**Product**
A hand-held single-channel pipette with adjustable volume, 20 to 200 µL, which draws liquid into disposable tips. It ships with one tip.

**Who needs it**
Laboratory staff who dispense hundreds of samples a day, often gloved. They need repeatable volumes without a tired hand.

**Volume**
- Settable in steps of 0.25 µL or finer, and read as digits.
- Within 0.8% at 200 µL after calibration (ISO 8655-2).
- The user's laboratory can recalibrate in minutes with one common tool.
- The setting can be locked, and then resists 0.1 N m.

**Handling**
- One hand does everything in use, without clenching the grip.
- Thumb force: at most 12 N for the measured stroke, and at most 30 N to clear the last drop, with a clear step between them.
- Total thumb travel: at most 22 mm.
- Used tips come off untouched, with at most 25 N.
- At most 270 mm long without tip, 28 mm wide at the grip, and 85 g.

**Must fit**
- Standard 200 µL tips: 52 mm long, rim 7.2 mm across, bore 5.2 mm at the mouth, narrowing 0.07 mm per mm over 10 mm.
- Tips hang in racks with 5.8 mm holes, and are pressed on with up to 20 N.

**Environment**
- Steam at 121 °C for 20 minutes, fully assembled.
- Wiped with 70% ethanol.
- Parts that meet sample vapour can be reached for cleaning with one common tool.

**Business**
- 50,000 a year.
- Mid-priced: cost matters, but not ahead of accuracy.

**Who makes it**
We are a precision plastics moulder with small-part turning. Assembly is by hand at benches, and we have no gluing or welding line.

# The design

**What the brief comes down to**

The hard part is a thumb stroke that is long enough to measure finely, short enough to repeat all day, and still true after steam. The load cases are:
- 30 N down on the thumb cap, taken by a finger under the hook;
- 25 N on the ejector;
- 20 N up the nose from fitting a tip;
- 0.1 N m on the locked setting.

**1. A 4 mm piston on an M5 x 0.8 screw**

A 4 mm piston sweeps 12.57 µL per mm, so 200 µL takes about 16 mm. A 3 mm piston would need 28 mm, which is over the travel limit. A 5 mm piston needs only 10 mm, but a 0.5 mm pitch then gives 9.8 µL a turn, nearly 2% off a decimal counter. With 4 mm and 0.8 mm pitch a turn is 10.05 µL. Fifty clicks a turn make 0.2 µL steps, and the range takes 18 turns.

**2. Move the rest position, keep the first stop still**

The spindle turns in a nut that slides on ribs but cannot rotate. The return spring lifts the nut to a fixed stop in the handle, so turning the spindle changes where the stroke starts. Moving the lower stop instead would mean moving the blow-out spring and second stop with it. The return spring also keeps the thread on one flank, so its play does not enter the volume.

**3. Two springs make the step under the thumb**

- The return spring has a rate of 0.20 N/mm and is compressed 22.6 mm at rest and 38.6 mm at the first stop: 4.6 and 7.9 N.
- The blow-out spring (1.3 N/mm) holds a stop sleeve against a ledge with 7.5 mm of compression, or 9.7 N. The thumb must overcome this before the sleeve moves.
- The sleeve then travels 2.5 mm to the handle's deck, while the piston expels 31 µL of extra air.
- The return spring surrounds the piston. Stacked in line, its 37 mm would bring the length to about 281 mm.

**4. The counter runs round the spindle**

A battery display would not survive the steam. Three rings, 17.4 mm across, use the spindle as their axle. Its hexagon slides through the units ring and turns it. Eight-tooth pinions carry to the next ring once a turn.

Each pinion reaches 15.6 mm from the spindle's axis. Placed square to the line of sight it would break the 28 mm width, so the pinions stand 28° off that line. The price is that the digits lie 12.6 mm behind the window's face.

**5. A toothed lock**

A friction brake on the 12.2 mm knob would need 16 N at its surface to hold 0.1 N m, and could resist the plunger by as much. Instead, a collar slides on two ribs in the knob's grooves. Pushed down, its 50 teeth enter 38 in the fixed barrel, about 0.35 N per tooth. The knob can still slide. Two moulded fingers on the barrel hold the collar in either position, 2.5 mm apart.

**6. Calibration from the top**

With the cap pulled off, a 2.5 mm key turns an M3 screw that shifts the knob along the spindle: 0.5 mm or 6.3 µL a turn, 1.5 turns each way. The 1.6 µL tolerance is a quarter turn. A spring of at least 14 N keeps the knob against the screw's head; the spindle needs at most about 11 N.

**7. A separate ejector**

Ejecting by pushing the plunger past its last stop would add the tip's grip to about 23 N of springs and drag, and exceed 25 N. So a second button drives a rod and sleeve beside the plunger. The sleeve starts 4.5 mm above the tip's rim and pushes it for the last 2.5 mm. The taper is then loose and the tip drops.

**8. One handle body, with a hood**

Two half shells would split the threads, the nut's guide and the fixed stop. The handle is therefore one piece, open at the front for the counter. The hood closes it and carries a finger hook, so the hand need not clench. The lock barrel screws into the deck and its flange holds the hood down.

**9. Materials for steam**

- PEI for the knob, barrel, stop sleeve and click spring: they set the stroke or stay under spring load.
- PVDF for the nut, cone, seal bush, piston head and pinions: they slide, seal or mesh. Acetal is left out because repeated steam degrades it.
- PP for the skin, the ejector's mouldings, tip, digit rings, lock collar and units ring; PC for the smoked window. The collar and units ring slide too, but in PVDF they would put the pipette over its mass limit.
- Stainless steel for the spindle, piston, rod, pin and springs.

**Making it**

- Twenty moulded designs justify steel tools at 50,000 a year. Long cores get 0.6° of draft. Slides form most of the snaps and outer grooves.
- The handle's two threads have separate unscrewing steel. The nut's thread comes off an unscrewing pin.
- The spindle is turned from 5 mm hexagon bar. The piston is turned, centreless ground and polished, and its head is moulded on.
- The ejector rod and pinion pin are headed from wire; the rod's two grooves are turned.
- Springs are coiled with closed ends.
- Bought: the M3 x 16 screw with locking patch, two E-clips and a 3.8 x 1.5 FKM O-ring.

**Assembly**

1. Stack and phase the rings; slide them into the handle's front.
2. Run the nut onto the spindle, fit its clip and insert both from below.
3. Add the click spring and pinions; press in their pin.
4. Snap on hood, surround and window; insert the ejector rod from below.
5. Drop in the blow-out spring and stop sleeve; screw down the barrel.
6. Fit the ejector spring, rod clip and button.
7. Snap in the collar; add calibration spring, knob, screw and cap.
8. Load the cone with O-ring, bush, return spring and greased piston; screw it in.
9. Snap on the ejector sleeve, fit a tip, test for leaks and calibrate by weighing.

**Check against the brief**

- Range and steps: met, 20 to 200 µL in 0.2 µL clicks, read on three rings. Their digits are to be pad printed and aren't in the model yet.
- 0.8% at 200 µL: to be tested by weighing. The screw shifts every volume equally, so the 0.05 µL a turn by which the thread oversweeps remains, about 1 µL over the range.
- Recalibration: met for the tool, one hexagon key; the minutes, weighing included, are still to be timed.
- Lock, 0.1 N m: low tooth load by calculation; to be tested.
- One-hand use without clenching: hook provided; to be tested with users.
- Measured stroke, 12 N: 7.9 N of spring plus an estimated 1 to 2 N of seal drag, about 10 N; drag to be tested.
- Last drop, 30 N: 8.4 + 13.0 + 2 = about 23 N, with a 9.7 N step; drag to be tested.
- Thumb travel, 22 mm: met, 18.5 mm at 200 µL and under 20 mm with dial overrun and calibration at their limits.
- Tip ejection, 25 N: estimated at 15 N for a tip pressed on with 12 N, and at 9.2 x 20/12 + 5.8 = about 21 N after a 20 N press; to be tested.
- Length, 270 mm: met, 244 mm at 200 µL, 245 mm at the limits.
- Width, 28 mm: met, about 24 mm.
- Mass, 85 g: met by calculation, at about 84 g; to be weighed. With the lock collar and units ring, about 3.7 cm³ together, in PVDF it would be 87 g; PP saves 3.7 x (1.78 - 0.90) = about 3 g. PP is softer, so their clicks, and the bores that knob and spindle slide through at every stroke, must be tested for wear and after steam. So must the units ring's hub, on which the digit rings now turn PP on PP.
- Tip fit: met. The tapers touch 6.4 mm deep, and a firm push stretches the tip by 0.04 mm at 7 mm. The tip's 6.0 mm collar rests on a 5.8 mm rack hole.
- Fitting at 20 N: met, about 2 MPa in the nose, where PVDF yields at about 50 MPa.
- Strength at 30 N on cap and hook, and 25 N on the ejector: not shown. Stresses in the hook's root, the barrel's flange and the ejector button must be worked out before release.
- Steam: to be tested. The PC window is the likeliest to craze after many cycles.
- Ethanol: to be tested with the same samples.
- Cleaning: met. The sleeve pulls off and the cone unscrews with a 12 mm spanner.
- Cost: not costed. PEI, PVDF and 34 pieces pull against the mid price, so material, machine and bench time must be priced before tools are ordered.

design.py (build123d, millimetres) builds the pieces and their assembly, and ends with product, the parts list, where each made piece names the folder of its shop programs. Part 1 of 2:

FILE: design.py
"""Single-channel variable micropipette, 20 to 200 µL, set to 200 µL and locked, with a tip on."""
from functools import cache
from math import acos, cos, degrees, pi, radians, sin, tan

from build123d import *


# Heights (_Z) count from the handle's lower rim. The hook points to -X, the window faces +X.
DRAFT, WALL, GATE_FLAT = 0.6, 1.6, 0.6
CUT, KEEP = Mode.SUBTRACT, Mode.INTERSECT

# Metering: a 4 mm piston on an M5 x 0.8 spindle sweeps 10 µL a turn
PISTON_D, PISTON_L, PISTON_CHAMFER, SPINDLE_D, PITCH, HEX = 4, 57, 0.5, 5, 0.8, 5
TURNS, SPARE_TURN, STROKE, BLOW_OUT = 18, 0.5, 20 * PITCH, 2.5  # the dial runs half a turn past each end of the range
LOCK_LIFT, EJECT = 2.5, 7

# Tip and nose: standard "tip 200" on "tip cone 200"
TIP_Z, TIP_L, TIP_BORE, TIP_RIM, TIP_COLLAR_L = -90.5, 52, 5.2, 7.2, 17
NOSE_D, NOSE_TAPER, NOSE_L, NOSE_LEAD, NOSE_SEAT = 4.75, 0.07, 10, 0.5, 6.7
NOSE_Z, SLEEVE_END_Z, SLEEVE_TOP_Z = TIP_Z - NOSE_SEAT, -86, 7.5
RIM, TIP_GAP = TIP_L - TIP_Z, SLEEVE_END_Z - TIP_Z  # the handle's rim above the floor, the sleeve's end above the tip

# Grip
HALF, REAR, LOW_FRONT, FRONT, FULLNESS, RIM_EDGE = 12, -11.5, 16.7, 21.7, (0.75, 0.85), 0.7
BULGE = [(38, LOW_FRONT), (42.5, 19), (46, 20.6), (49, 21.4), (53, FRONT)]  # height, front
HOOK_Z, HOOK_R, CROWN_Z = 104, 10.5, 20
HOOK = [(0, 12, 12, 0.55), (20, 11.95, 11.3, 0.55), (40, 11.8, 9.3, 0.56), (60, 11.5, 6.5, 0.58),  # angle, half width, depth of the underside, its bluntness
        (80, 11.1, 4.3, 0.6), (100, 10.4, 3.2, 0.62), (120, 9.3, 2.5, 0.62), (138, 7.9, 2, 0.62), (153, 6.1, 1.7, 0.62), (165, 4, 1.5, 0.62), (173, 1.8, 1.4, 0.62)]
TOP_LINE = [(-34.6, 104), (-34, 109.5), (-31.8, 114), (-27.5, 117.4), (-20, 119.2), (-12, 118.7), (-4, 117), (3, 115.2), (10, 114.7)]
SEAM_X, POCKET_X, PANEL_X, HEAD_TOP = 15, 8.2, 17, 122
LABEL_W, LABEL_DEPTH, LABEL_Z = 5.5, 0.7, (2.5, 46.5)
PANEL_W, PANEL_Z, HORN_W, HORN_Z = 17.4, (45.5, 82), 0.8, 91.5
WINDOW_W, WINDOW_Z, WINDOW_X, WINDOW_SUNK = 11, (62, 80.5), 19.5, 0.4
OPENING_W, OPENING_Z, LEG_T, BARB, BARB_L, SNAP_PLAY = 8.6, (62.2, 80.3), 1.15, 0.45, 1.2, 0.15  # snaps of window, surround and hood
PANEL_LEG_X, PANEL_LEG_W, PANEL_LEG_Z, TAB_Z, TAB_Y, LEDGE_X = 18.6, 5.2, (49, 54), (47, 53), 7.3, 11.5
PANEL_SLOT_Z = (PANEL_LEG_Z[0] - 0.3, PANEL_LEG_Z[1] + 0.3)

# Ejector
BUTTON_LINE, BUTTON_EDGE = [(6, 113.8), (12, 114.4), (18, 115), (22.8, 114.5), (25.9, 112.8), (28.2, 109)], 0.8
SLEEVE_LINE = [(4.8, -35), (5, -31), (5.6, -27), (6.6, -23.7), (7.7, -20.3), (8.5, -16.7), (8.9, -12.5), (9.1, -6), (9.2, 0), (9.35, SLEEVE_TOP_Z)]
LUG = [(-10, 7.5, 5, 2), (-7, 8.9, 8.6, 3), (-4.5, 11, 11.6, 3.6), (-2.2, 13.1, 13.4, 3.9),  # height, front, width, corner
       (0.5, 14.15, 14.3, 4), (4, 14.4, 14.6, 4), (SLEEVE_TOP_Z, 14.55, 14.8, 4)]

# Inside the handle
BODY_THREAD, BODY_PITCH, THREAD_L = 18, 1, 7
MOUTH_Z, STOP_Z, FLOOR_Z, CEILING_Z, DECK_Z, SHOULDER_Z = 10, 55.5, 58, 81.5, 83.5, 110.5
GUIDE_D, RIB_W, RIB_R, RIB_L, BOSS_R, CHAMBER_R, CHAMBER_Y, PASSAGE_D = 16, 2.4, 6, 23, 10.3, 9, 9.75, 6.2
ROD_AT, ROD_D, ROD_Z, ROD_COLLAR, ROD_GROOVE, ROD_GROOVE_Z = (12, -4), 2.5, (0.5, 112), 3.5, 1.9, (2, 3.2)
LATCH_DEPTH, LATCH_W, LATCH_SLIT, LATCH_ROOT_Z = (ROD_D - ROD_GROOVE) / 2, 2.2, 0.7, 6.4
BUTTON_BOSS_Z, BUTTON_LEAD_Z, BUTTON_LEAD, PANEL_PLAY = 105, 111.5, 12, 0.1

# E-clips to DIN 6799: groove, outside, thickness
CLIP, ROD_CLIP, CLIP_PLAY = (3.2, 7, 0.6), (ROD_GROOVE, 4.5, 0.5), 0.05
CLIP_D, CLIP_W, ROD_CLIP_Z = CLIP[0], CLIP[2] + CLIP_PLAY, BUTTON_BOSS_Z - ROD_CLIP[2] - CLIP_PLAY

# Plunger
CAP_D, CAP_Z, CAP_H, CAP_WAIST, CAP_NOTCHES = 17.4, 141, 5.6, 2.8, 12
KNOB_D, KNOB_Z, KNOB_HEAD_D, KNOB_HEAD_H, SPLINES, SPLINE_W, SPLINE_R, KNOB_TURN = 12.2, 110.5, 13, 4.2, 2, 3.5, 4.9, -72
COLLAR_D, COLLAR_Z, COLLAR_H, SCALLOPS, NECK_D, DISH = 21.2, 118.6, 3.7, 12, 16, 2.6
SPLINE_PLAY = 0.3  # the collar's ribs run in the knob's grooves with this play at the least, across tips and flanks
WELL_D, CAP_CATCH, CAP_BARB, CAP_LEG_W, CAP_LEG_T = 7.2, 1.2, 0.23, 3.2, 0.9  # the cap's legs catch in the knob's well
SOCKET_L, WEB, NUT_L, PIVOT_D, PIVOT_L, RELIEF_D, RELIEF_L, SPINDLE_CHAMFER, HEX_END = 9.5, 2, 10, 4, 4, 3.8, 1.6, 0.5, 4.7
HEAD_D, HEAD_H, HEAD_GRIP, HEAD_SOCKET, HEAD_SEAT, ANCHOR_D, ANCHOR = 11.4, 9.7, 5, 3.2, 2, 3.2, (1.5, 3)  # the head is moulded into a groove near the piston's end
BUSH_D, BUSH_H, BUSH_NOSE, BUSH_FLANGE, SPIGOT_D = 9.4, 17, 0.9, 1.5, 7.1
SEAL_Z, GLAND_D, GLAND_H, O_RING = -3, 6.6, 2.5, (3.8, 1.5)  # gland for a greased 3.8 x 1.5 O-ring, squeezed 13%
PINS_MEET_Z, CONE_HEX = -72, 12  # narrowest place of the air passage; spanner size
BUSH_Z = SEAL_Z - BUSH_NOSE  # seated on the cone, the bush leaves the ring its squeezed width, so that it can't shuttle; the ring is drawn round
SPINDLE_Z = STOP_Z - NUT_L - SPARE_TURN * PITCH - CLIP_W - PIVOT_L
HEX_FROM, HEX_TO = STOP_Z + (TURNS + SPARE_TURN) * PITCH - SPINDLE_Z, KNOB_Z + SOCKET_L - SPINDLE_Z
HEAD_Z = SPINDLE_Z + HEAD_SOCKET - HEAD_H

# Calibration: with the cap off, a 2.5 key turns an ISO 4762 M3 x 16 screw, which sets the knob's foot, and so the stroke, by 6.3 µL a turn.
# Its nylon patch and a spring that is stronger than the return spring keep it set
CAL_D, CAL_L, CAL_PITCH, CAL_TURNS, CAL_SPRING_L, CAL_DRILL, TAP_L, DRILL_L = 3, 16, 0.5, 1.5, 9, 2.5, 7, 9.5
WEB_Z = KNOB_Z + SOCKET_L + CAL_SPRING_L

# Lock and first stop
BARREL_D, BARREL_H, BARREL_R, BARREL_WALL, RATCHET, RATCHET_DEPTH = 20.5, 30, 7.75, 1.05, 25, 0.35
FIRST_Z, FLANGE_R, FLANGE_T, LOCK_Z, LOCK_H, LOCK_R, TOOTH_W, TOOTH_POINT = KNOB_Z - STROKE, 7, 1.5, 97.5, 2, (7.25, 7.65), 0.4, 0.35
BEAD_Z, BEAD_R, BEAD_H, HUMP, FINGER_W, FINGER_SLIT, SPLINE_Z = 102.8, 7.15, 0.4, 0.22, 3.5, 1, 114

# Counter: three rings, carried by eight-tooth pinions that stand beside the line of sight
MODULE, BACKLASH, RING_GEAR, PINION_GEAR = 0.8, 0.1, (20, 0, 7.1, 8.7), (8, 0.4, 2.5, 4.1)  # teeth, shift, root, tip
RING_R, RING_H, UNITS_H, LAYER, HUB_D, CLICKS, TICK_H, TICK_DEPTH = RING_GEAR[3], 6, 11.3, 1.3, 8.4, 50, 6.6, 0.2
RIM_BLOCK, RIM_GAP, PINION_TOP = 1.1, 0.4, 1  # a pinion's long teeth lie along the rim, its short ones clear it; its top, above the next ring's foot
CENTRES, PIN_ANGLE, PIN_D, PIN_HUB, PINION_GATE = 11.5, 28, 1.5, 3.8, 1.85
CLICK_T, CLICK_FOOT, CLICK_PRELOAD, CLICK_Z, INDEX_Z = 2.2, 1, 0.3, FLOOR_Z - 0.18, 64  # the preload is drawn at the nose and again at the tail
KEY_Z, PINION_Z = UNITS_H + 2 * RING_H - 3, FLOOR_Z + UNITS_H + PINION_TOP - RING_H
CARRY, CLICK_ANGLE = PIN_ANGLE + 360 / RING_GEAR[0], -5 * 360 / CLICKS

# Springs: wire, outside, active coils, free length, lower seat, upper seat
SPRINGS = {"Return spring": (0.7, 9, 18, 60, SEAL_Z + BUSH_FLANGE, HEAD_Z + HEAD_SEAT),
           "Blow-out spring": (0.9, 13, 2.5, 17, DECK_Z, FIRST_Z - FLANGE_T),
           "Ejector spring": (0.5, 4, 20, 25.5, DECK_Z, ROD_CLIP_Z),
           "Calibration spring": (0.7, 4.6, 6, 12.2, WEB_Z - CAL_SPRING_L, WEB_Z)}


def polar(r, angle):
    return r * cos(radians(angle)), r * sin(radians(angle))


def lean(length):
    return length * tan(radians(DRAFT))


PIN_AT = polar(CENTRES, PIN_ANGLE)


def outline(*run, plane=Plane.XZ):
    """A closed outline through corners; a list among them is a smooth curve."""
    ends = [(step[0], step[-1]) if isinstance(step, list) else (step, step) for step in run]
    with BuildSketch(plane) as sketch:
        with BuildLine():
            for step, (_, last), (following, _) in zip(run, ends, ends[1:] + ends[:1]):
                if isinstance(step, list):
                    Spline(*step)
                Line(last, following)
        make_face()
    return sketch.sketch


def both_sides(*half):
    """Corners on the +Y side, from left to right, with their mirror images."""
    return [*((x, -y) for x, y in half if y), *reversed(half)]


def pad(plane, u, v, radius=0):
    """A rectangle over the spans u and v of a plane."""
    with BuildSketch(plane) as sketch:
        with Locations((sum(u) / 2, sum(v) / 2)):
            Rectangle(u[1] - u[0], v[1] - v[0])
        if radius:
            fillet(sketch.vertices(), radius)
    return sketch.sketch


def disc(d, z=0, at=(0, 0)):
    with BuildSketch(Plane.XY.offset(z)) as sketch:
        with Locations(at):
            Circle(d / 2)
    return sketch.sketch


def peg(d, start, end, at=(0, 0)):
    """A round of diameter d at the height start, with draft toward the height end."""
    with BuildPart() as part:
        with Locations(Plane((*at, start), z_dir=(0, 0, end - start))):
            Cone(d / 2, d / 2 - lean(abs(end - start)), abs(end - start), align=(Align.CENTER, Align.CENTER, Align.MIN))
    return part.part


def across(width):
    return -width / 2, width / 2


def egg(front, z, inset=0, half=HALF, back=HALF, blunt=0.55):
    """The grip's section: round behind, full in front."""
    x, w = REAR + back, half - inset
    quarters = [Edge.make_bezier((x, y, z), (x + along * (end - x), y, z), (end, out * y, z), (end, 0, z))
                for end, (along, out), side in ((front - inset, FULLNESS, -w), (REAR + inset, (blunt, blunt), w)) for y in (side, -side)]
    return Face(Wire(quarters))


@cache
def grip():
    """The outer form of handle, hood and window; at the top it bends over into the hook."""
    bend = Axis((REAR - HOOK_R, 0, HOOK_Z), (0, -1, 0))
    with BuildPart() as form:
        extrude(egg(LOW_FRONT, 0), BULGE[0][0], dir=(0, 0, 1))
        loft([egg(front, z) for z, front in BULGE])
        extrude(egg(FRONT, BULGE[-1][0]), HOOK_Z - BULGE[-1][0], dir=(0, 0, 1))
        loft([egg(FRONT, HOOK_Z, 0, *size).rotate(bend, angle) for angle, *size in HOOK])
    return form.part


def hood_side():
    """All that lies on the hood's side of the seam, seen along Y."""
    return outline((-18, 112.4), [(-13.5, 110), (-8, 107), (0, 101.8), (7, 96.9), (11.5, 93.7), (14.2, 90.2), (SEAM_X, 85)],
                   [(SEAM_X, 48), (14.4, 43), (13, 39)], (19, 37.4), (40, 37.4), (40, 160), (-80, 160), (-80, 95), (-25, 95))


def barrel_seat():
    """The barrel's thread, room for its fingers, and the ledge under its flange"""
    thread_top, ledge, r, flange = DECK_Z + THREAD_L, SHOULDER_Z - 0.05, BODY_THREAD / 2, BARREL_D / 2 + 0.1
    with BuildPart() as seat:
        revolve(outline((0, DECK_Z), (r, DECK_Z), (r, thread_top), (r + 0.25, thread_top), (r + 0.25 + lean(ledge - thread_top), ledge), (flange, ledge),
                        (flange + lean(HEAD_TOP - ledge), HEAD_TOP), (0, HEAD_TOP)), Axis.Z)
    return seat.part


@cache
def head_room():
    """The barrel's seat and the ejector button's pocket, through hood and handle"""
    thread_top, top = DECK_Z + THREAD_L, HEAD_TOP
    with BuildPart() as room:
        loft([egg(FRONT, DECK_Z, WALL + lean(100 - DECK_Z)), egg(FRONT, top, WALL - lean(top - 100))])
        extrude(outline((POCKET_X + lean(top - DECK_Z), DECK_Z), (30, DECK_Z), (30, top), (POCKET_X, top)), 20, both=True, mode=KEEP)
        add(peg(2 * BOSS_R, DECK_Z, thread_top), mode=CUT)
        extrude(pad(Plane.XY.offset(thread_top), (0, 12), across(13.5)), top - thread_top, taper=-DRAFT)
        add(barrel_seat())
    return room.part


def ratchet(z, gap=0):
    """The saw teeth round the barrel's flange, which let it be tightened anywhere; only the wrench forces their 60 deg backs"""
    r = BARREL_D / 2 + gap
    return outline(*(polar(r - depth, 360 * (n + part) / RATCHET) for n in range(RATCHET) for depth, part in ((RATCHET_DEPTH, 0), (0, 0.65), (0, 0.92))), plane=Plane.XY.offset(z))


def channel():
    """The ejector rod's way up the handle; the hood's tabs catch behind its two ledges"""
    with BuildPart() as room:
        with BuildSketch(Plane.XY.offset(MOUTH_Z)):
            add(outline(*both_sides((6.8, 7), (6.8, 9.9), (8.5, 9.7), (LEDGE_X, 8.8), (LEDGE_X, 7.3), (12.8, 7.3), (14.3, 4.9), (14.7, 0)), plane=Plane.XY))
            Circle(BOSS_R - 0.1, mode=CUT)
        extrude(amount=STOP_Z - MOUTH_Z, taper=DRAFT)
    return room.part


def tab_pocket():
    with BuildPart() as room:
        extrude(pad(Plane.YZ.offset(LEDGE_X - 0.7), across(2 * TAB_Y + 0.15), (39.5, STOP_Z)), 6, taper=-DRAFT)
    return room.part


@cache
def counter_room():
    with BuildPart() as room:
        with BuildSketch(Plane.XY.offset(FLOOR_Z - 1)):
            Circle(CHAMBER_R)
            add(outline(*both_sides((0, CHAMBER_R), (8, CHAMBER_Y), (20, CHAMBER_Y + lean(12))), plane=Plane.XY))
        extrude(amount=DECK_Z - FLOOR_Z)
        revolve(pad(Plane.YZ, (RING_R + 0.12, CHAMBER_R + 1), (FLOOR_Z - 1, FLOOR_Z + 1.2)), Axis.Z, 180, mode=CUT)  # cradle for the units ring's foot
        extrude(outline((-10, FLOOR_Z), (20, FLOOR_Z - lean(30)), (20, CEILING_Z + lean(30)), (-10, CEILING_Z)), 20, both=True, mode=KEEP)
    return room.part


def make_handle():
    r, thread_top = BODY_THREAD / 2, MOUTH_Z + THREAD_L + 1
    with BuildPart() as handle:
        add(grip())
        extrude(hood_side(), 20, both=True, mode=CUT)
        # mouth for the sleeve, with a notch each side and a rounded rim
        extrude(outline((-7.2, -0.5), (-4.8, 1.4), (5.6, 1.4), (8, -0.5)), 20, both=True, mode=CUT)
        fillet(handle.edges().filter_by_position(Axis.Z, 0, 2).filter_by(Axis.Y), 2.5)
        fillet(handle.edges().filter_by_position(Axis.Z, 0, 2).filter_by(Axis.Y, reverse=True), RIM_EDGE)
        loft([egg(LOW_FRONT + 0.35, z, WALL + lean(z)) for z in (0, MOUTH_Z)], mode=CUT)
        for side in (1, -1):  # label panels
            extrude(pad(Plane.XZ.offset(side * (HALF - LABEL_DEPTH)), across(LABEL_W), LABEL_Z, 0.6), side, mode=CUT)
        # cone's thread, nut's guide with its two ribs, fixed stop
        extrude(disc(BODY_THREAD, MOUTH_Z), thread_top - MOUTH_Z, mode=CUT)
        add(peg(GUIDE_D + 2 * lean(STOP_Z - thread_top), thread_top, STOP_Z), mode=CUT)
        for span in ((RIB_R, r + 0.5), (-r - 0.5, -RIB_R)):
            rib = extrude(pad(Plane.XY.offset(STOP_Z), across(RIB_W), span), -RIB_L, taper=DRAFT)
            extrude(rib.faces().sort_by(Axis.Z)[0], 2, taper=18)  # lead-in for the nut
        add([channel(), tab_pocket(), counter_room(), head_room()], mode=CUT)
        for d, at in ((PASSAGE_D, (0, 0)), (ROD_D + 0.25, ROD_AT), (PIN_D - 0.05, PIN_AT)):
            extrude(disc(d, STOP_Z, at), DECK_Z - STOP_Z, mode=CUT)
    return handle.part


def crown():
    """All that lies under the hood's top."""
    with BuildPart() as part:
        revolve(outline(TOP_LINE, (30, TOP_LINE[-1][1]), (30, CROWN_Z), (TOP_LINE[0][0], CROWN_Z)), Axis((0, 0, CROWN_Z), (1, 0, 0)))
    return part.part


def panel_outline(gap=0):
    """The surround seen from the front: a U, with two horns beside the hood's tongue."""
    y = PANEL_W / 2
    with BuildSketch(Plane.YZ.offset(PANEL_X)) as sketch:
        add(pad(Plane.XY, (-y - gap, y + gap), (PANEL_Z[0] - gap, HORN_Z + gap)))
        fillet(sketch.vertices().group_by(Axis.Y)[0], 7.5)
        add(pad(Plane.XY, across(PANEL_W - 2 * HORN_W - 2 * gap), (PANEL_Z[1] + gap, 100)), mode=CUT)
    return sketch.sketch


def legs(root, catch, y, span, barb=BARB, length=BARB_L):
    """Two snap legs that point to -X, their barbs outward"""
    with BuildPart() as part:
        extrude(outline((root, y), (catch, y), (catch, y + barb), (catch - 0.2, y + barb), (catch - length, y - 0.2), (catch - length, y - LEG_T + 0.1), (root, y - LEG_T),
                        plane=Plane.XY.offset(span[0])), span[1] - span[0], dir=(0, 0, 1))
        mirror(about=Plane.XZ)
    return part.part


def hook_hollow():
    """Cores the hook's root out from the barrel's seat"""
    with BuildPart() as room:
        loft([pad(Plane.YZ.offset(x), across(width), span, 0.5) for x, width, span in ((-19.5, 10, (115.7, 117.2)), (-8, 12, (113.4, 117.4)))])
    return room.part


def button_step():
    return outline((POCKET_X + lean(HEAD_TOP - 140), 140), [(POCKET_X + lean(HEAD_TOP - 104), 104), (9, 102), (10.6, 101.2)], (25, 97.6), (25, 140))


def make_hood():
    with BuildPart() as hood:
        add(grip())
        extrude(hood_side(), 20, both=True, mode=KEEP)
        add(crown(), mode=KEEP)
        fillet(hood.faces().filter_by(GeomType.REVOLUTION).sort_by(SortBy.AREA)[-1].edges().filter_by_position(Axis.X, -40, 9), 0.7)
        extrude(button_step(), 20, both=True, mode=CUT)
        add([head_room(), hook_hollow()], mode=CUT)
        with BuildPart():  # pawls for the barrel's ratchet, on the two springy cheeks
            extrude(disc(BARREL_D + 0.6, SHOULDER_Z - 0.2), 3)
            extrude(pad(Plane.XY.offset(SHOULDER_Z - 1), (2.6, 7), across(HALF * 2)), 5, mode=KEEP)
            extrude(ratchet(SHOULDER_Z - 1, 0.05), 5, dir=(0, 0, 1), mode=CUT)
            extrude(disc(BARREL_D - 2 * RATCHET_DEPTH, SHOULDER_Z + 2), 1, taper=-30, mode=CUT)
        # seat of the surround, openings for its legs and the window's, tabs
        extrude(panel_outline(PANEL_PLAY), 6, mode=CUT)
        for width, span in ((PANEL_LEG_W, PANEL_SLOT_Z), (OPENING_W, OPENING_Z)):
            extrude(pad(Plane.YZ.offset(SEAM_X), across(width), span), PANEL_X - SEAM_X, mode=CUT)
        extrude(pad(Plane.YZ.offset(SEAM_X), across(2 * (TAB_Y - LEG_T)), (30, TAB_Z[0] + 1)), -3, mode=CUT)
        add(legs(SEAM_X + 0.5, LEDGE_X - lean(TAB_Z[1] - MOUTH_Z) - SNAP_PLAY, TAB_Y, TAB_Z, 0.5, 1.4))
    return hood.part


def make_surround():
    with BuildPart() as surround:
        add(grip())
        extrude(panel_outline(), 6, taper=DRAFT, mode=KEEP)
        extrude(pad(Plane.YZ.offset(WINDOW_X), across(WINDOW_W + 2 * PANEL_PLAY), (WINDOW_Z[0] - PANEL_PLAY, WINDOW_Z[1] + PANEL_PLAY), 0.5), 3, mode=CUT)
        extrude(pad(Plane.YZ.offset(PANEL_X), across(OPENING_W + 2 * BARB), OPENING_Z), 3, mode=CUT)
        # a pocket cores it out, and a cross slot gives its legs their length
        extrude(pad(Plane.YZ.offset(PANEL_X), across(OPENING_W), (PANEL_SLOT_Z[1] + 1.2, WINDOW_Z[0] - 1.5), 1), 2.2, taper=2, mode=CUT)
        extrude(pad(Plane.YZ.offset(PANEL_X), across(PANEL_W), PANEL_SLOT_Z), PANEL_LEG_X - PANEL_X, mode=CUT)
        add(legs(PANEL_LEG_X, SEAM_X - SNAP_PLAY, PANEL_LEG_W / 2 - PANEL_PLAY, PANEL_LEG_Z))
    return surround.part


def make_window():
    with BuildPart() as window:
        add(Pos(-WINDOW_SUNK, 0, 0) * grip())
        extrude(pad(Plane.YZ.offset(WINDOW_X), across(WINDOW_W), WINDOW_Z, 0.5), 3, mode=KEEP)
        for z in (WINDOW_Z[0] + 0.7, WINDOW_Z[1] - 3.5):
            add(legs(WINDOW_X, SEAM_X - SNAP_PLAY, OPENING_W / 2 - PANEL_PLAY, (z, z + 2.8)))
    return window.part


def flange_room():
    """The button's room round the barrel's flange; it flares upward, and leads the returning button past the flange's underside"""
    r, flare = BARREL_D / 2 + 0.15, (HEAD_TOP - BUTTON_LEAD_Z) * tan(radians(BUTTON_LEAD))
    with BuildPart() as room:
        revolve(outline((0, BUTTON_LEAD_Z), (r, BUTTON_LEAD_Z), (r + flare, HEAD_TOP), (0, HEAD_TOP)), Axis.Z)
    return room.part


def make_button():
    foot, back = DECK_Z + EJECT, POCKET_X + 0.7
    with BuildPart() as button:
        loft([egg(21.8, 104.5, 0.4), egg(23.1, 108, 0.25), egg(26.3, 111.5, 0.1), egg(31, 116, -0.1)])
        extrude(outline([(back - 0.3, 111.6), (9.3, 110), (11, 109.3)], (25, 106.2), (25, 100), (back - 0.3, 100)), 20, both=True, mode=CUT)
        with BuildPart(mode=CUT):  # the nose is cored from below
            loft([egg(22.8, 104, 1.75), egg(22.8, 112.6, 1.9)])
            extrude(pad(Plane.XY.offset(104), (15, 25), across(15)), 9, taper=DRAFT, mode=KEEP)
        loft([egg(FRONT, foot, WALL + 0.5), egg(FRONT, 113, WALL + 0.5 - lean(113 - foot))])
        extrude(outline(BUTTON_LINE, (BUTTON_LINE[-1][0], 80), (BUTTON_LINE[0][0], 80)), 20, both=True, mode=KEEP)
        fillet(button.faces().filter_by(GeomType.EXTRUSION).sort_by(Axis.Z)[-1].edges().filter_by_position(Axis.X, back, 30), BUTTON_EDGE)
        extrude(outline((back + 0.1, 80), (back - 0.3, 120), (-20, 120), (-20, 80)), 20, both=True, mode=CUT)
        # hollow and open behind, with a ribbed boss for the rod
        loft([egg(FRONT, foot, 2 * WALL + 0.3), egg(FRONT, 112.6, 2 * WALL + 0.3 + lean(112.6 - foot))], mode=CUT)
        add(peg(4.5, 113, BUTTON_BOSS_Z, ROD_AT))
        add(flange_room(), mode=CUT)
        extrude(pad(Plane.XY.offset(113), (ROD_AT[0], 18.5), (ROD_AT[1] - 0.65, ROD_AT[1] + 0.65)), BUTTON_BOSS_Z + 0.5 - 113, taper=DRAFT)
        extrude(disc(ROD_D - 0.08, BUTTON_BOSS_Z, ROD_AT), ROD_Z[1] - BUTTON_BOSS_Z, mode=CUT)
    return button.part


def make_sleeve():
    x, y = ROD_AT
    with BuildPart() as sleeve:
        revolve(outline((0, SLEEVE_END_Z), (3.6, SLEEVE_END_Z), (3.9, SLEEVE_END_Z + 0.3), SLEEVE_LINE, (0, SLEEVE_TOP_Z), plane=Plane.XZ.rotated((0, 0, 180))), Axis.Z)
        loft([pad(Plane.XY.offset(z), (0, front), across(width), corner) for z, front, width, corner in LUG])
        fillet(sleeve.edges(Select.NEW).filter_by_position(Axis.Z, -20, SLEEVE_TOP_Z - 0.1), 3)
        revolve(outline((0, SLEEVE_END_Z), (3, SLEEVE_END_Z), [(3.8, -35), (4, -31), (4.55, -26.7), (5.5, -23.3), (6.6, -20), (7.3, -16.5), (7.7, -12.5)],
                        (8.1, SLEEVE_TOP_Z), (0, SLEEVE_TOP_Z)), Axis.Z, mode=CUT)
        extrude(pad(Plane.XY.offset(SLEEVE_TOP_Z), (10, 13), (-1.4, 4.8), 1), -9, taper=DRAFT, mode=CUT)  # cored out
        # socket and latch for the rod; a pull of about 10 N lifts the latch over the groove's slope, for cleaning
        add(peg(ROD_D + 0.2, SLEEVE_TOP_Z, ROD_Z[0], ROD_AT), mode=CUT)
        r, catch, arm = ROD_D / 2, ROD_GROOVE_Z[0], (y - LATCH_W / 2, y + LATCH_W / 2)
        with BuildSketch(Plane.YZ.offset(x)):
            add(pad(Plane.XY, (arm[0] - LATCH_SLIT, arm[1] + LATCH_SLIT), (ROD_Z[0], LATCH_ROOT_Z)))
            add(pad(Plane.XY, arm, (catch, LATCH_ROOT_Z)), mode=CUT)
        extrude(amount=3, mode=CUT)
        with BuildPart():
            with Locations((x - LATCH_DEPTH, y)):
                add(Solid.revolve(outline((r, catch), (r + 0.6, catch), (r + 0.6, catch + 1.6), (r, catch + 0.5)).face(), 360, Axis.Z))
            extrude(pad(Plane.XY, (x, x + ROD_D), arm), LATCH_ROOT_Z, mode=KEEP)
    return sleeve.part


def make_cone():
    r, top, gland, nose = BODY_THREAD / 2, MOUTH_Z + THREAD_L, SEAL_Z - GLAND_H, NOSE_D / 2
    with BuildPart() as cone:
        revolve(outline((nose - 0.4, NOSE_Z), (nose + NOSE_TAPER * NOSE_LEAD / 2, NOSE_Z + NOSE_LEAD), (nose + NOSE_TAPER * NOSE_L / 2, NOSE_Z + NOSE_L), (2.85, SLEEVE_END_Z),
                        (3.6, -28), (4.1, -10), (5.8, gland), (5.95, 4), (7.5, MOUTH_Z - 2), (9.55, MOUTH_Z - 2), (9.6, MOUTH_Z), (r, MOUTH_Z), (r, top - 0.5), (r - 0.5, top), (0, top), (0, NOSE_Z)), Axis.Z)
        with BuildSketch(Plane.XY.offset(MOUTH_Z - 2)):  # for a spanner, below the handle's rim
            RegularPolygon(CONE_HEX / 2 + lean(MOUTH_Z - 2), 6, major_radius=False)
        extrude(amount=gland - MOUTH_Z + 2, taper=DRAFT)
        revolve(outline((0, top), (7, top), (6.9, MOUTH_Z + 1), (4.9, 5), (BUSH_D / 2 + 0.1, SEAL_Z), (GLAND_D / 2 + 0.25, SEAL_Z), (GLAND_D / 2, SEAL_Z - 0.6), (GLAND_D / 2, gland),
                        (2.45, gland), (2.13, -39), (1.3, PINS_MEET_Z), (1.53, NOSE_Z), (0, NOSE_Z)), Axis.Z, mode=CUT)
    return cone.part


def make_tip():
    collar = TIP_L - TIP_COLLAR_L
    with BuildPart() as tip:
        revolve(outline((0.25, 0), (0.55, 0), (2.45, collar), (3, collar), (3.2, TIP_L - 1.8), (TIP_RIM / 2, TIP_L - 0.6), (TIP_RIM / 2, TIP_L), (TIP_BORE / 2, TIP_L),
                        ((TIP_BORE - NOSE_TAPER * NOSE_L) / 2, TIP_L - NOSE_L), (2.15, collar + 1.5), (1.95, collar - 0.5)), Axis.Z)
    return tip.part


def make_cap():
    r, mouth, leg = CAP_D / 2, KNOB_HEAD_D / 2 + 0.05, WELL_D / 2 - 0.03
    barb, catch = leg + CAP_BARB, CAP_CATCH + 0.05
    with BuildPart() as cap:
        revolve(outline((mouth + 0.05, 0), [(7.3, 0), (8.3, 1.2), (r, CAP_WAIST), (8.25, 4.5), (6.8, CAP_H)], (0, CAP_H), (0, KNOB_HEAD_H), (mouth, KNOB_HEAD_H)), Axis.Z)
        with Locations((0, 0, CAP_H + 0.7)), PolarLocations(r + 0.3, CAP_NOTCHES):
            Sphere(2.3, mode=CUT)
        with BuildPart():  # two legs, whose barbs slope both ways, so that it pulls off with about 20 N
            revolve(outline((leg - CAP_LEG_T, KNOB_HEAD_H), (leg - CAP_LEG_T + 0.05, 0.15), (leg - 0.1, 0.15), (barb, 0.7), (barb, catch - CAP_BARB), (leg, catch), (leg, KNOB_HEAD_H)), Axis.Z)
            add(spokes(0, CAP_LEG_W - 0.1, 0, KNOB_HEAD_H, -DRAFT), mode=KEEP)
        add(spokes(WELL_D / 2 + 1, 1.4, KNOB_HEAD_H - 1.2, KNOB_HEAD_H), rotation=(0, 0, 90))  # keys
    return cap.part


def spokes(floor, width, low, high, taper=0):
    """Two bars outside the radius floor: the knob's grooves and keyways, and what runs in them."""
    with BuildPart() as part:
        with BuildSketch(Plane.XY.offset(low)):
            with PolarLocations(2, SPLINES):
                Rectangle(5, width, align=(Align.MIN, Align.CENTER))
        extrude(amount=high - low, taper=taper)
        if floor:
            add(peg(2 * floor, high, low) if taper else Solid.make_cylinder(floor, high - low, Plane.XY.offset(low)), mode=CUT)
    return part.part


def make_knob():
    length, web, r = CAP_Z - KNOB_Z, WEB_Z - KNOB_Z, KNOB_HEAD_D / 2
    top = length + KNOB_HEAD_H
    with BuildPart() as knob:
        add(peg(KNOB_D, length, 0))
        revolve(outline((0, length), (r, length), (r, top - 2), (r - 0.3, top), (0, top)), Axis.Z)
        add(spokes(SPLINE_R, SPLINE_W, 0, length), mode=CUT)
        # windows for the cap's barbs, its keyways, the well for the calibration screw, and the socket that slides on the spindle
        add(spokes(0, SPLINE_W, length, length + CAP_CATCH), mode=CUT)
        add(spokes(0, 1.6, top - 1.3, top), rotation=(0, 0, 90), mode=CUT)
        add(peg(WELL_D, top, web + WEB), mode=CUT)
        with BuildSketch():
            RegularPolygon(HEX / 2 + 0.15, 6, major_radius=False)
        extrude(amount=web, taper=DRAFT, mode=CUT)
        extrude(disc(CAL_D + 0.2, web), WEB, mode=CUT)
        split(bisect_by=Plane.XZ.offset(r - GATE_FLAT / 2), keep=Keep.BOTTOM)
    return knob.part


def lock_teeth(span, base, end, start=0):
    """One tooth for each click, over a span of radii; their ends are pointed, so that the two rings find their mesh"""
    half, eaves = TOOTH_W / 2, end + (TOOTH_POINT if base > end else -TOOTH_POINT)
    with BuildPart() as tooth:
        extrude(outline((-half, base), (half, base), (half, eaves), (0, end), (-half, eaves), plane=Plane.YZ.offset(span[0])), span[1] - span[0], dir=(1, 0, 0))
    return [place * tooth.part for place in PolarLocations(0, CLICKS, start)]


def make_collar():
    flange, ribs, bead, neck = COLLAR_Z - LOCK_Z, SPLINE_Z - LOCK_Z, BEAD_Z - LOCK_Z, SHOULDER_Z + 1 - LOCK_Z
    top, shoulder, (root, tip), floor, hump = flange + COLLAR_H, bead - LOCK_LIFT, LOCK_R, BEAD_R - 0.02, BEAD_R + HUMP
    with BuildPart() as collar:
        add(peg(COLLAR_D, flange, top))
        chamfer(collar.edges().filter_by(GeomType.CIRCLE), 0.4)
        with Locations((0, 0, flange)), PolarLocations(COLLAR_D / 2 + 5.3, SCALLOPS, 180 / SCALLOPS):
            Cone(5.7, 5.77, COLLAR_H, align=(Align.CENTER, Align.CENTER, Align.MIN), mode=CUT)
        # the neck has a groove for the barrel's beads: a square shoulder that keeps the collar in, and a hump between its two places
        revolve(outline((0, 0), (root, 0), (root, LOCK_H + 0.1), (tip, LOCK_H + 0.1), (tip, shoulder), (floor, shoulder), (floor, shoulder + BEAD_H + 0.05), (hump, shoulder + BEAD_H + 0.35),
                        (hump, bead - 0.3), (floor, bead - 0.05), (floor, bead + 0.6), (tip, bead + 1.5), (tip, neck), (NECK_D / 2, neck + 0.5), (NECK_D / 2, flange), (0, flange)), Axis.Z)
        add(lock_teeth((root - 0.1, tip - 0.01), LOCK_H + 0.1, 0))
        add(peg(KNOB_D + 0.05 + 2 * lean(ribs), 0, ribs), mode=CUT)
        add(peg(KNOB_D + 0.35, top, ribs), mode=CUT)
        add(spokes(SPLINE_R + SPLINE_PLAY / 2 + lean(top - DISH - ribs), SPLINE_W - SPLINE_PLAY, ribs, top - DISH, DRAFT))
        # a dish takes the cap at the second stop while the collar is up
        revolve(outline((0, top - DISH), (7.7, top - DISH), (8.7, top - 1.2), (9.05, top), (0, top)), Axis.Z, mode=CUT)
    return collar.part


def make_barrel():
    """Holds the hood down; carries the first stop, the lock's teeth and two fingers that hold the collar"""
    r, shoulder, lock, bead, first = BODY_THREAD / 2, SHOULDER_Z - DECK_Z, LOCK_Z - DECK_Z, BEAD_Z - DECK_Z, FIRST_Z - DECK_Z
    bore, rise, seat, window = BARREL_R, lean(shoulder - lock), FLANGE_R + 0.15, FINGER_W + 2 * FINGER_SLIT
    with BuildPart() as barrel:
        extrude(ratchet(shoulder), BARREL_H - shoulder, dir=(0, 0, 1), taper=DRAFT)
        revolve(outline((0, 0), (r - 0.5, 0), (r, 0.5), (r, lock - 1), (bore + BARREL_WALL, lock), (bore + BARREL_WALL + rise, shoulder), (0, shoulder)), Axis.Z)
        revolve(outline((0, 0), (seat + lean(first), 0), (seat, first), (KNOB_D / 2 + 0.05, first), (KNOB_D / 2 + 0.15, lock), (bore, lock), (bore + rise, shoulder),
                        (NECK_D / 2 + 0.12, shoulder + 0.7), (NECK_D / 2 + 0.16, BARREL_H), (0, BARREL_H)), Axis.Z, mode=CUT)
        add([tooth for tooth in lock_teeth((LOCK_R[0] + 0.1, bore + 0.1), lock, lock + LOCK_H, 180 / CLICKS) if abs(tooth.center().Y) > window / 2 + TOOTH_W])
        with BuildSketch(Plane.YZ):
            add(pad(Plane.XY, across(window), (lock, shoulder)))
            add(pad(Plane.XY, across(FINGER_W), (bead, shoulder)), mode=CUT)
        extrude(amount=BARREL_D, both=True, mode=CUT)
        with BuildPart():
            revolve(outline((BEAD_R, bead), (bore + 0.2, bead), (bore + 0.2, bead + 1.4), (BEAD_R, bead + BEAD_H)), Axis.Z)
            extrude(pad(Plane.XY, across(BARREL_D), across(FINGER_W)), shoulder, mode=KEEP)
        extrude(pad(Plane.XY.offset(BARREL_H), across(2.5), across(22)), -1.2, mode=CUT)  # notches for the wrench
        split(bisect_by=Plane.XZ.offset(BARREL_D / 2 - GATE_FLAT), keep=Keep.BOTTOM)
    return barrel.part


def make_stop_sleeve():
    foot = DECK_Z + BLOW_OUT - FIRST_Z
    with BuildPart() as sleeve:
        revolve(outline((3.1, 0), (FLANGE_R, 0), (FLANGE_R, -FLANGE_T), (5.3, -FLANGE_T), (5.2, foot), (3.6, foot), (3.5, -FLANGE_T), (3.1, -FLANGE_T)), Axis.Z)
        split(bisect_by=Plane.YZ.offset(FLANGE_R - GATE_FLAT), keep=Keep.BOTTOM)
    return sleeve.part


def make_adjustment_nut():
    with BuildPart() as nut:
        extrude(disc(GUIDE_D - 0.3), -3)
        add(peg(9, 0, -NUT_L))
        extrude(disc(SPINDLE_D), -NUT_L, mode=CUT)
        with Locations((0, RIB_R + 1.8, 0), (0, -RIB_R - 1.8, 0)):
            Box(RIB_W + 0.3, 4, 6, mode=CUT)
        split(bisect_by=Plane.YZ.offset(GUIDE_D / 2 - GATE_FLAT), keep=Keep.BOTTOM)
    return nut.part


def make_spindle():
    r, pivot, start, edge = SPINDLE_D / 2, PIVOT_D / 2, PIVOT_L + CLIP_W, SPINDLE_CHAMFER
    with BuildPart() as spindle:
        revolve(outline((0, 0), (pivot - edge, 0), (pivot, edge), (pivot, start), (r, start + r - pivot), (r, HEX_FROM), (0, HEX_FROM)), Axis.Z)
        for d, span in ((CLIP_D, (PIVOT_L, start)), (RELIEF_D, (HEX_FROM - RELIEF_L, HEX_FROM))):
            revolve(pad(Plane.XZ, (d / 2, HEX), span), Axis.Z, mode=CUT)
        with BuildSketch(Plane.XY.offset(HEX_FROM)):
            RegularPolygon(HEX / 2, 6, major_radius=False)
        extrude(amount=HEX_TO - HEX_FROM)
        revolve(outline((HEX_END / 2, HEX_TO), (HEX_END / 2 + 1, HEX_TO), (HEX_END / 2 + 1, HEX_TO - 1)), Axis.Z, mode=CUT)  # lead-in
        for d, depth in ((CAL_D, TAP_L), (CAL_DRILL, DRILL_L)):
            extrude(disc(d, HEX_TO), -depth, mode=CUT)
    return spindle.part


def make_piston():
    with BuildPart() as piston:
        extrude(disc(PISTON_D), PISTON_L)
        chamfer(piston.edges().filter_by(GeomType.CIRCLE), PISTON_CHAMFER)
        revolve(pad(Plane.XZ, (ANCHOR_D / 2, PISTON_D), (PISTON_L - ANCHOR[1], PISTON_L - ANCHOR[0])), Axis.Z, mode=CUT)
    return piston.part


def piston_in_head():
    return Pos(0, 0, HEAD_GRIP - PISTON_L) * make_piston()


def make_piston_head():
    """Centres the return spring; its funnel finds the spindle's pivot as the cone goes in"""
    piston, r, socket, floor = piston_in_head(), HEAD_D / 2, PIVOT_D / 2 + 0.15, HEAD_H - HEAD_SOCKET
    with BuildPart() as head:
        revolve(outline((0, 0), (SPIGOT_D / 2 - 0.3, 0), (SPIGOT_D / 2, HEAD_SEAT), (BUSH_D / 2 - 0.1, HEAD_SEAT), (BUSH_D / 2, floor), (r, HEAD_H - 1), (r, HEAD_H),
                        (r - 0.9, HEAD_H), (socket, floor + 1), (socket, floor), (0, floor)), Axis.Z)
        add(piston, mode=CUT)
    return head.part


def make_seal_bush():
    """Closes the gland; its tube guides the piston and keeps the return spring off it"""
    nose, seat, bore, tube = GLAND_D / 2 - 0.1, BUSH_NOSE + BUSH_FLANGE, PISTON_D / 2 + 0.1, SPIGOT_D / 2
    with BuildPart() as bush:
        revolve(outline((bore, 0), (nose, 0), (nose, BUSH_NOSE), (BUSH_D / 2, BUSH_NOSE), (BUSH_D / 2, seat), (tube + lean(BUSH_H - seat), seat), (tube, BUSH_H - 1), (tube - 0.3, BUSH_H),
                        (bore + 0.5, BUSH_H), (bore + lean(BUSH_H), BUSH_H - 0.8)), Axis.Z)
        split(bisect_by=Plane.YZ.offset(BUSH_D / 2 - GATE_FLAT / 2), keep=Keep.BOTTOM)
    return bush.part


def rod_profile():
    r, length, collar = ROD_D / 2, ROD_Z[1] - ROD_Z[0], STOP_Z - ROD_Z[0]
    return [(0, 0), (r - 0.4, 0), (r, 0.7), (r, collar - 1.2), (ROD_COLLAR / 2, collar - 1.2), (ROD_COLLAR / 2, collar),
            (r, collar), (r, length - 0.5), (r - 0.3, length), (0, length)]


def make_rod():
    r, groove, (low, high), clip = ROD_D / 2, ROD_GROOVE / 2, [z - ROD_Z[0] for z in ROD_GROOVE_Z], [z - ROD_Z[0] for z in (ROD_CLIP_Z, BUTTON_BOSS_Z)]
    with BuildPart() as rod:
        revolve(outline(*rod_profile()), Axis.Z)
        revolve(outline((groove, low), (r, low - LATCH_DEPTH), (ROD_D, low), (ROD_D, high), (groove, high)), Axis.Z, mode=CUT)  # the latch's groove, with a 45 deg slope
        revolve(pad(Plane.XZ, (groove, ROD_D), clip), Axis.Z, mode=CUT)  # an E-clip takes the spring, so that nothing pulls at the button
    return rod.part


def gear(size, z, angles):
    """A hub with involute teeth at the given angles."""
    teeth, shift, root, tip = size
    alpha = radians(20)
    base = MODULE * teeth / 2 * cos(alpha)
    half = (pi / 2 + 2 * shift * tan(alpha) - BACKLASH / MODULE) / teeth + tan(alpha) - alpha
    flank = [polar(base / cos(a), degrees(half - tan(a) + a)) for a in (acos(base / (base + (tip + 0.05 - base) * k / 3)) for k in range(4))]
    foot = polar(root - 0.2, degrees(half))
    tooth = outline(foot, flank, [(x, -y) for x, y in flank[::-1]], (foot[0], -foot[1]), plane=Plane.XY)
    with BuildSketch(Plane.XY.offset(z)) as sketch:
        Circle(root)
        for angle in angles:
            add(tooth, rotation=angle)
        Circle(tip, mode=KEEP)
    return sketch.sketch


def drum(low, top):
    """A ring's face, with the notched blocking rim and the two carry teeth above it."""
    pair, rim = (-180 / RING_GEAR[0], 180 / RING_GEAR[0]), top - 0.2 - LAYER
    notch = rim - RIM_BLOCK - RIM_GAP
    with BuildPart() as part:
        extrude(disc(2 * RING_R, low), rim - low)
        chamfer(part.edges().sort_by(Axis.Z)[-1], 0.25)
        extrude(outline((0, 0), *(polar(RING_R + 1, angle) for angle in pair), plane=Plane.XY.offset(notch)), rim - notch, dir=(0, 0, 1), mode=CUT)
        extrude(gear(RING_GEAR, notch, pair), rim + LAYER - notch)
        extrude(disc(HUB_D + 2, rim), top - rim)
    return part.part


def make_units_ring():
    top = UNITS_H + 2 * RING_H
    with BuildPart() as ring:
        add(drum(0, UNITS_H))
        add(peg(HUB_D, UNITS_H, top))
        with BuildSketch():  # ticks of 0.2 µL
            with PolarLocations(RING_R - TICK_DEPTH, CLICKS, -CARRY):
                Polygon(*both_sides((0, 0.06), (0.25, 0.49)), align=None)
        extrude(amount=TICK_H, mode=CUT)
        revolve(outline((4.4, 0), (7.1, 0), (7, TICK_H + 0.4), (4.5, TICK_H + 0.4)), Axis.Z, mode=CUT)
        revolve(outline((0, 0), (3.2, 0), (3.2 - lean(KEY_Z), KEY_Z), (0, KEY_Z + 4)), Axis.Z, mode=CUT)  # bore, with a lead-in to the hexagon
        with BuildSketch(Plane.XY.offset(KEY_Z)):
            RegularPolygon(HEX / 2 + 0.06, 6, major_radius=False, rotation=KNOB_TURN - CARRY)
        extrude(amount=top - KEY_Z, mode=CUT)
    return ring.part


def make_digit_ring():
    teeth = RING_GEAR[0]
    with BuildPart() as ring:
        extrude(gear(RING_GEAR, 0, [360 * (k + 0.5) / teeth for k in range(teeth)]), LAYER)
        add(drum(LAYER, RING_H))
        add(peg(HUB_D + 0.3, 0, RING_H), mode=CUT)
    return ring.part


def make_pinion():
    """With its hub it is as high as a ring: the first stands on the click spring, the second on the first"""
    rim = RING_H - PINION_TOP - 0.2 - LAYER
    with BuildPart() as pinion:
        extrude(disc(PIN_HUB), RING_H)
        extrude(gear(PINION_GEAR, rim - RIM_BLOCK, range(45, 360, 90)), RIM_BLOCK + RIM_GAP)
        extrude(gear(PINION_GEAR, rim + RIM_GAP, range(0, 360, 45)), RING_H - rim - RIM_GAP)
        with Locations((0, 0, RING_H)):
            CounterSinkHole(PIN_D / 2 + 0.075, PIN_D / 2 + 0.3)
        extrude(disc(1.2, RING_H, (PINION_GATE, 0)), -0.3, mode=CUT)  # pocket for the gate
    return pinion.part


def make_click_spring():
    """Rocks on the pinions' pin; its leaf presses a nose into the ticks, and its tail bears on the hood"""
    inner, outer, nose, top = RING_R + 0.5, RING_R + 1.6, RING_R - TICK_DEPTH - CLICK_PRELOAD, CLICK_FOOT + CLICK_T
    tail, heel = SEAM_X - 0.2, SEAM_X + CLICK_PRELOAD
    with BuildPart() as spring:
        with BuildSketch(Plane.XY.offset(CLICK_FOOT)):
            Circle(outer)
            add(outline((0, 0), polar(20, CLICK_ANGLE - 11), polar(20, PIN_ANGLE), plane=Plane.XY), mode=KEEP)
            Circle(inner, mode=CUT)
            add(outline(*both_sides((nose, 0.06), (inner - 0.05, 1.7), (inner + 0.5, 1.7)), plane=Plane.XY), rotation=CLICK_ANGLE)
        extrude(amount=CLICK_T)
        with BuildSketch():
            add(outline((7, 3.3), (tail - 1.1, 3.3), (tail - 1.1, -6.5), (heel, -6.5), (heel, -5), (tail, -4), (tail, 8), (7, 8), plane=Plane.XY))
            Circle(inner, mode=CUT)
        extrude(amount=top)
        add(peg(PIN_HUB + 0.1, top, PINION_Z - CLICK_Z, PIN_AT))  # the first pinion's seat
        extrude(disc(PIN_D + 0.15, 0, PIN_AT), UNITS_H, mode=CUT)
        extrude(pad(Plane.XY.offset(top), (inner + 0.02, outer - 0.03), across(1.1)), INDEX_Z - CLICK_Z - top)  # index
    return spring.part


def make_spring(name):  # the room that the coil takes
    wire, outside, _, _, low, high = SPRINGS[name]
    with BuildPart() as spring:
        extrude(disc(outside), high - low)
        extrude(disc(outside - 2 * wire), high - low, mode=CUT)
    return spring.part


def make_o_ring():
    with BuildPart() as ring:
        Torus(sum(O_RING) / 2, O_RING[1] / 2)
    return ring.part


def make_clip(groove, outside, thickness):
    with BuildPart() as clip:
        with BuildSketch():
            Circle(outside / 2)
            Circle(groove / 2, mode=CUT)
            add(pad(Plane.XY, (0, outside), across(0.85 * groove)), mode=CUT)
        extrude(amount=thickness)
    return clip.part


def make_screw():
    with BuildPart() as screw:
        revolve(outline((0, -CAL_L), (CAL_D / 2 - 0.35, -CAL_L), (CAL_D / 2, 0.35 - CAL_L), (CAL_D / 2, 0), (2.75, 0), (2.75, 2.7), (2.5, 3), (0, 3)), Axis.Z)
        with BuildSketch(Plane.XY.offset(3)):
            RegularPolygon(1.25, 6, major_radius=False)
        extrude(amount=-1.65, mode=CUT)
    return screw.part


def pin_profile():
    r, length = PIN_D / 2, DECK_Z - STOP_Z
    return [(0, 0), (r - 0.25, 0), (r, 0.4), (r, length), (r + 0.3, length), (r + 0.3, length + 0.6), (0, length + 0.6)]


def make_pin():  # headed, and knurled where it sits in the deck
    with BuildPart() as pin:
        revolve(outline(*pin_profile()), Axis.Z)
    return pin.part


def thread(male, d, pitch, low, high):
    return {"male": male, "d": d, "pitch": pitch, "from": [0, 0, low], "to": [0, 0, high]}


THREADS = {"Handle": [thread(False, BODY_THREAD, BODY_PITCH, MOUTH_Z, MOUTH_Z + THREAD_L + 1), thread(False, BODY_THREAD, BODY_PITCH, DECK_Z, DECK_Z + THREAD_L)],
           "Tip cone": [thread(True, BODY_THREAD, BODY_PITCH, MOUTH_Z, MOUTH_Z + THREAD_L)],
           "Lock barrel": [thread(True, BODY_THREAD, BODY_PITCH, 0, THREAD_L + 1.5)],
           "Adjustment nut": [thread(False, SPINDLE_D, PITCH, -NUT_L, 0)],
           "Spindle": [thread(True, SPINDLE_D, PITCH, PIVOT_L + CLIP_W, HEX_FROM - RELIEF_L), thread(False, CAL_D, CAL_PITCH, HEX_TO - TAP_L, HEX_TO)]}


def point(z=0, at=(0, 0)):
    return [*at, RIM + z]


def place(z=0, at=(0, 0), turn=0):
    return Location(point(z, at), (0, 0, turn))

if __name__ == "__main__":
    digit_ring, pinion = make_digit_ring(), make_pinion()
    levels = [FLOOR_Z + UNITS_H + k * RING_H for k in range(2)]
    assembly = Compound(children=[
        place() * make_handle(),  # Handle
        place() * make_hood(),  # Hood
        place() * make_surround(),  # Surround
        place() * make_window(),  # Window
        place() * make_cone(),  # Tip cone
        place(-RIM) * make_tip(),  # Tip
        place() * make_button(),  # Ejector button
        place() * make_sleeve(),  # Ejector sleeve
        place(ROD_Z[0], ROD_AT) * make_rod(),  # Ejector rod
        place(DECK_Z, ROD_AT) * make_spring("Ejector spring"),  # Ejector spring
        place(ROD_CLIP_Z + CLIP_PLAY / 2, ROD_AT, 180) * make_clip(*ROD_CLIP),  # Rod clip
        place(CAP_Z, turn=KNOB_TURN) * make_cap(),  # Cap
        place(KNOB_Z, turn=KNOB_TURN) * make_knob(),  # Knob
        place(WEB_Z + WEB) * make_screw(),  # Calibration screw with locking patch
        place(WEB_Z - CAL_SPRING_L) * make_spring("Calibration spring"),  # Calibration spring
        place(LOCK_Z, turn=KNOB_TURN) * make_collar(),  # Lock collar
        place(DECK_Z) * make_barrel(),  # Lock barrel
        place(FIRST_Z) * make_stop_sleeve(),  # First-stop sleeve
        place(DECK_Z) * make_spring("Blow-out spring"),  # Blow-out spring
        place(SPINDLE_Z, turn=KNOB_TURN) * make_spindle(),  # Spindle
        place(STOP_Z) * make_adjustment_nut(),  # Adjustment nut
        place(SPINDLE_Z + PIVOT_L + CLIP_PLAY / 2) * make_clip(*CLIP),  # E-clip
        place(HEAD_Z) * make_piston_head(),  # Piston head
        place(HEAD_Z) * piston_in_head(),  # Piston
        place(SEAL_Z + BUSH_FLANGE) * make_spring("Return spring"),  # Return spring
        place(BUSH_Z) * make_seal_bush(),  # Seal bush
        place(SEAL_Z - GLAND_H + O_RING[1] / 2) * make_o_ring(),  # O-ring
        place(FLOOR_Z, turn=CARRY) * make_units_ring(),  # Units ring
        *[place(z, turn=CARRY) * digit_ring for z in levels],  # Digit ring
        *[place(PINION_Z + k * RING_H, PIN_AT, PIN_ANGLE) * pinion for k in range(2)],  # Pinion
        place(STOP_Z, PIN_AT) * make_pin(),  # Pinion pin
        place(CLICK_Z) * make_click_spring(),  # Click spring
    ])

    WHITE, BLUE, BLACK, UP, DOWN, AHEAD = "#f1f1ec plastic", "#7cc0ee plastic", "black plastic", [0, 0, 1], [0, 0, -1], [1, 0, 0]
    made = {"Handle": ("PP", WHITE), "Hood": ("PP", BLUE), "Surround": ("PP", WHITE), "Window": ("PC", "#15171a smoked plastic"), "Tip cone": ("PVDF", BLACK),
            "Tip": ("PP medical", "#d0d890 clear"), "Ejector button": ("PP", BLUE), "Ejector sleeve": ("PP", WHITE), "Cap": ("PP", BLUE),
            # for the autoclave: PEI for what sets the stroke or springs, PVDF for what slides; collar and units ring are PP, to save 3 g
            **dict.fromkeys(["Knob", "Lock barrel", "First-stop sleeve"], ("PEI", WHITE)), "Click spring": ("PEI", BLACK),
            **dict.fromkeys(["Adjustment nut", "Piston head", "Seal bush"], ("PVDF", WHITE)), "Lock collar": ("PP", WHITE),
            **dict.fromkeys(["Units ring", "Digit ring"], ("PP", BLACK)), "Pinion": ("PVDF", BLACK),
            "Spindle": ("stainless steel 303", "stainless steel"), "Piston": ("stainless steel 316", "stainless steel"),
            **dict.fromkeys(["Ejector rod", "Pinion pin", *SPRINGS], ("stainless steel 304", "stainless steel"))}
    pieces = {name: {"folder": name.lower().replace(" ", "_").replace("-", "_"), "material": material, "finish": finish} for name, (material, finish) in made.items()}
    for name, threads in THREADS.items():
        pieces[name]["threads"] = threads
    pieces["Click spring"]["flexible"] = True

    fingers, dial = {"front finger": 1, "rear finger": -1}, [-360 * SPARE_TURN, 360 * (TURNS + SPARE_TURN)]
    screw, trim = "Calibration screw with locking patch", CAL_TURNS * CAL_PITCH
    thumb, rim = point(CAP_Z + CAP_H), point(COLLAR_Z + COLLAR_H / 2, polar(COLLAR_D / 2, KNOB_TURN))
    detent, click, taper, seal = ["Lock collar-1", "Lock barrel-1"], ["Click spring-1", "Units ring-1"], ["Tip-1", "Tip cone-1"], ["O-ring-1", "Piston-1"]
    acts = [("unlock", "lock.slide", "Lock collar-1", rim, [detent, *fingers], [[0, 0], [0.3, 5.5], [0.4, 1], [2.1, 1], [2.2, -1.6], [LOCK_LIFT, 0]]),
            # the dial's curve joins the peaks of its clicks
            ("volume dial", "volume", "Cap-1", point(CAP_Z + CAP_WAIST, polar(CAP_D / 2, KNOB_TURN)), [click, "Return spring-1"], [[0, 14], [360 * TURNS, 17]]),
            ("lock", "lock.slide", "Lock collar-1", rim, [detent, *fingers], [[LOCK_LIFT, 0], [2.15, 4.5], [2.05, 1], [0.35, 1], [0.25, -2], [0, 0]]),
            ("tip on", "tip", "Tip-1", point(TIP_Z - TIP_COLLAR_L / 2, (3.1, 0)), [taper], [[NOSE_SEAT, 0], [0.3, 0], [0, 12]]),
            ("plunger first stop", "stroke", "Cap-1", thumb, ["Return spring-1", seal, "grease"], [[0, 5.7], [STROKE, 9]]),
            ("draw", "stroke", "Cap-1", thumb, ["Return spring-1", seal, "grease"], [[STROKE, -6.4], [0, -3.1]]),
            ("plunger blow-out", "stroke", "Cap-1", thumb, ["Return spring-1", "Blow-out spring-1", seal, "grease"],
             [[STROKE - 0.5, 8.9], [STROKE - 0.1, 9], [STROKE + 0.1, 18.8], [STROKE + BLOW_OUT, 22.5]]),
            ("tip eject", "eject", "Ejector button-1", point(115, (18, 0)), ["Ejector spring-1", taper],
             [[0, 3], [TIP_GAP, 5.8], [TIP_GAP + 0.1, 15], [TIP_GAP + 0.4, 6], [EJECT, 7.4]])]

    product = {
        "name": "Single-channel variable micropipette, 20-200 µL", "yearly": 50000, "stands": False,
        "pieces": {**pieces,
                   screw: {"bought": "ISO4762 M3x16", "finish": "stainless steel"},
                   "E-clip": {"bought": "DIN6799 3.2", "finish": "stainless steel"},
                   "Rod clip": {"bought": "DIN6799 1.9", "finish": "stainless steel"},
                   "O-ring": {"bought": "ORING 3.8x1.5", "material": "rubber FKM"}},
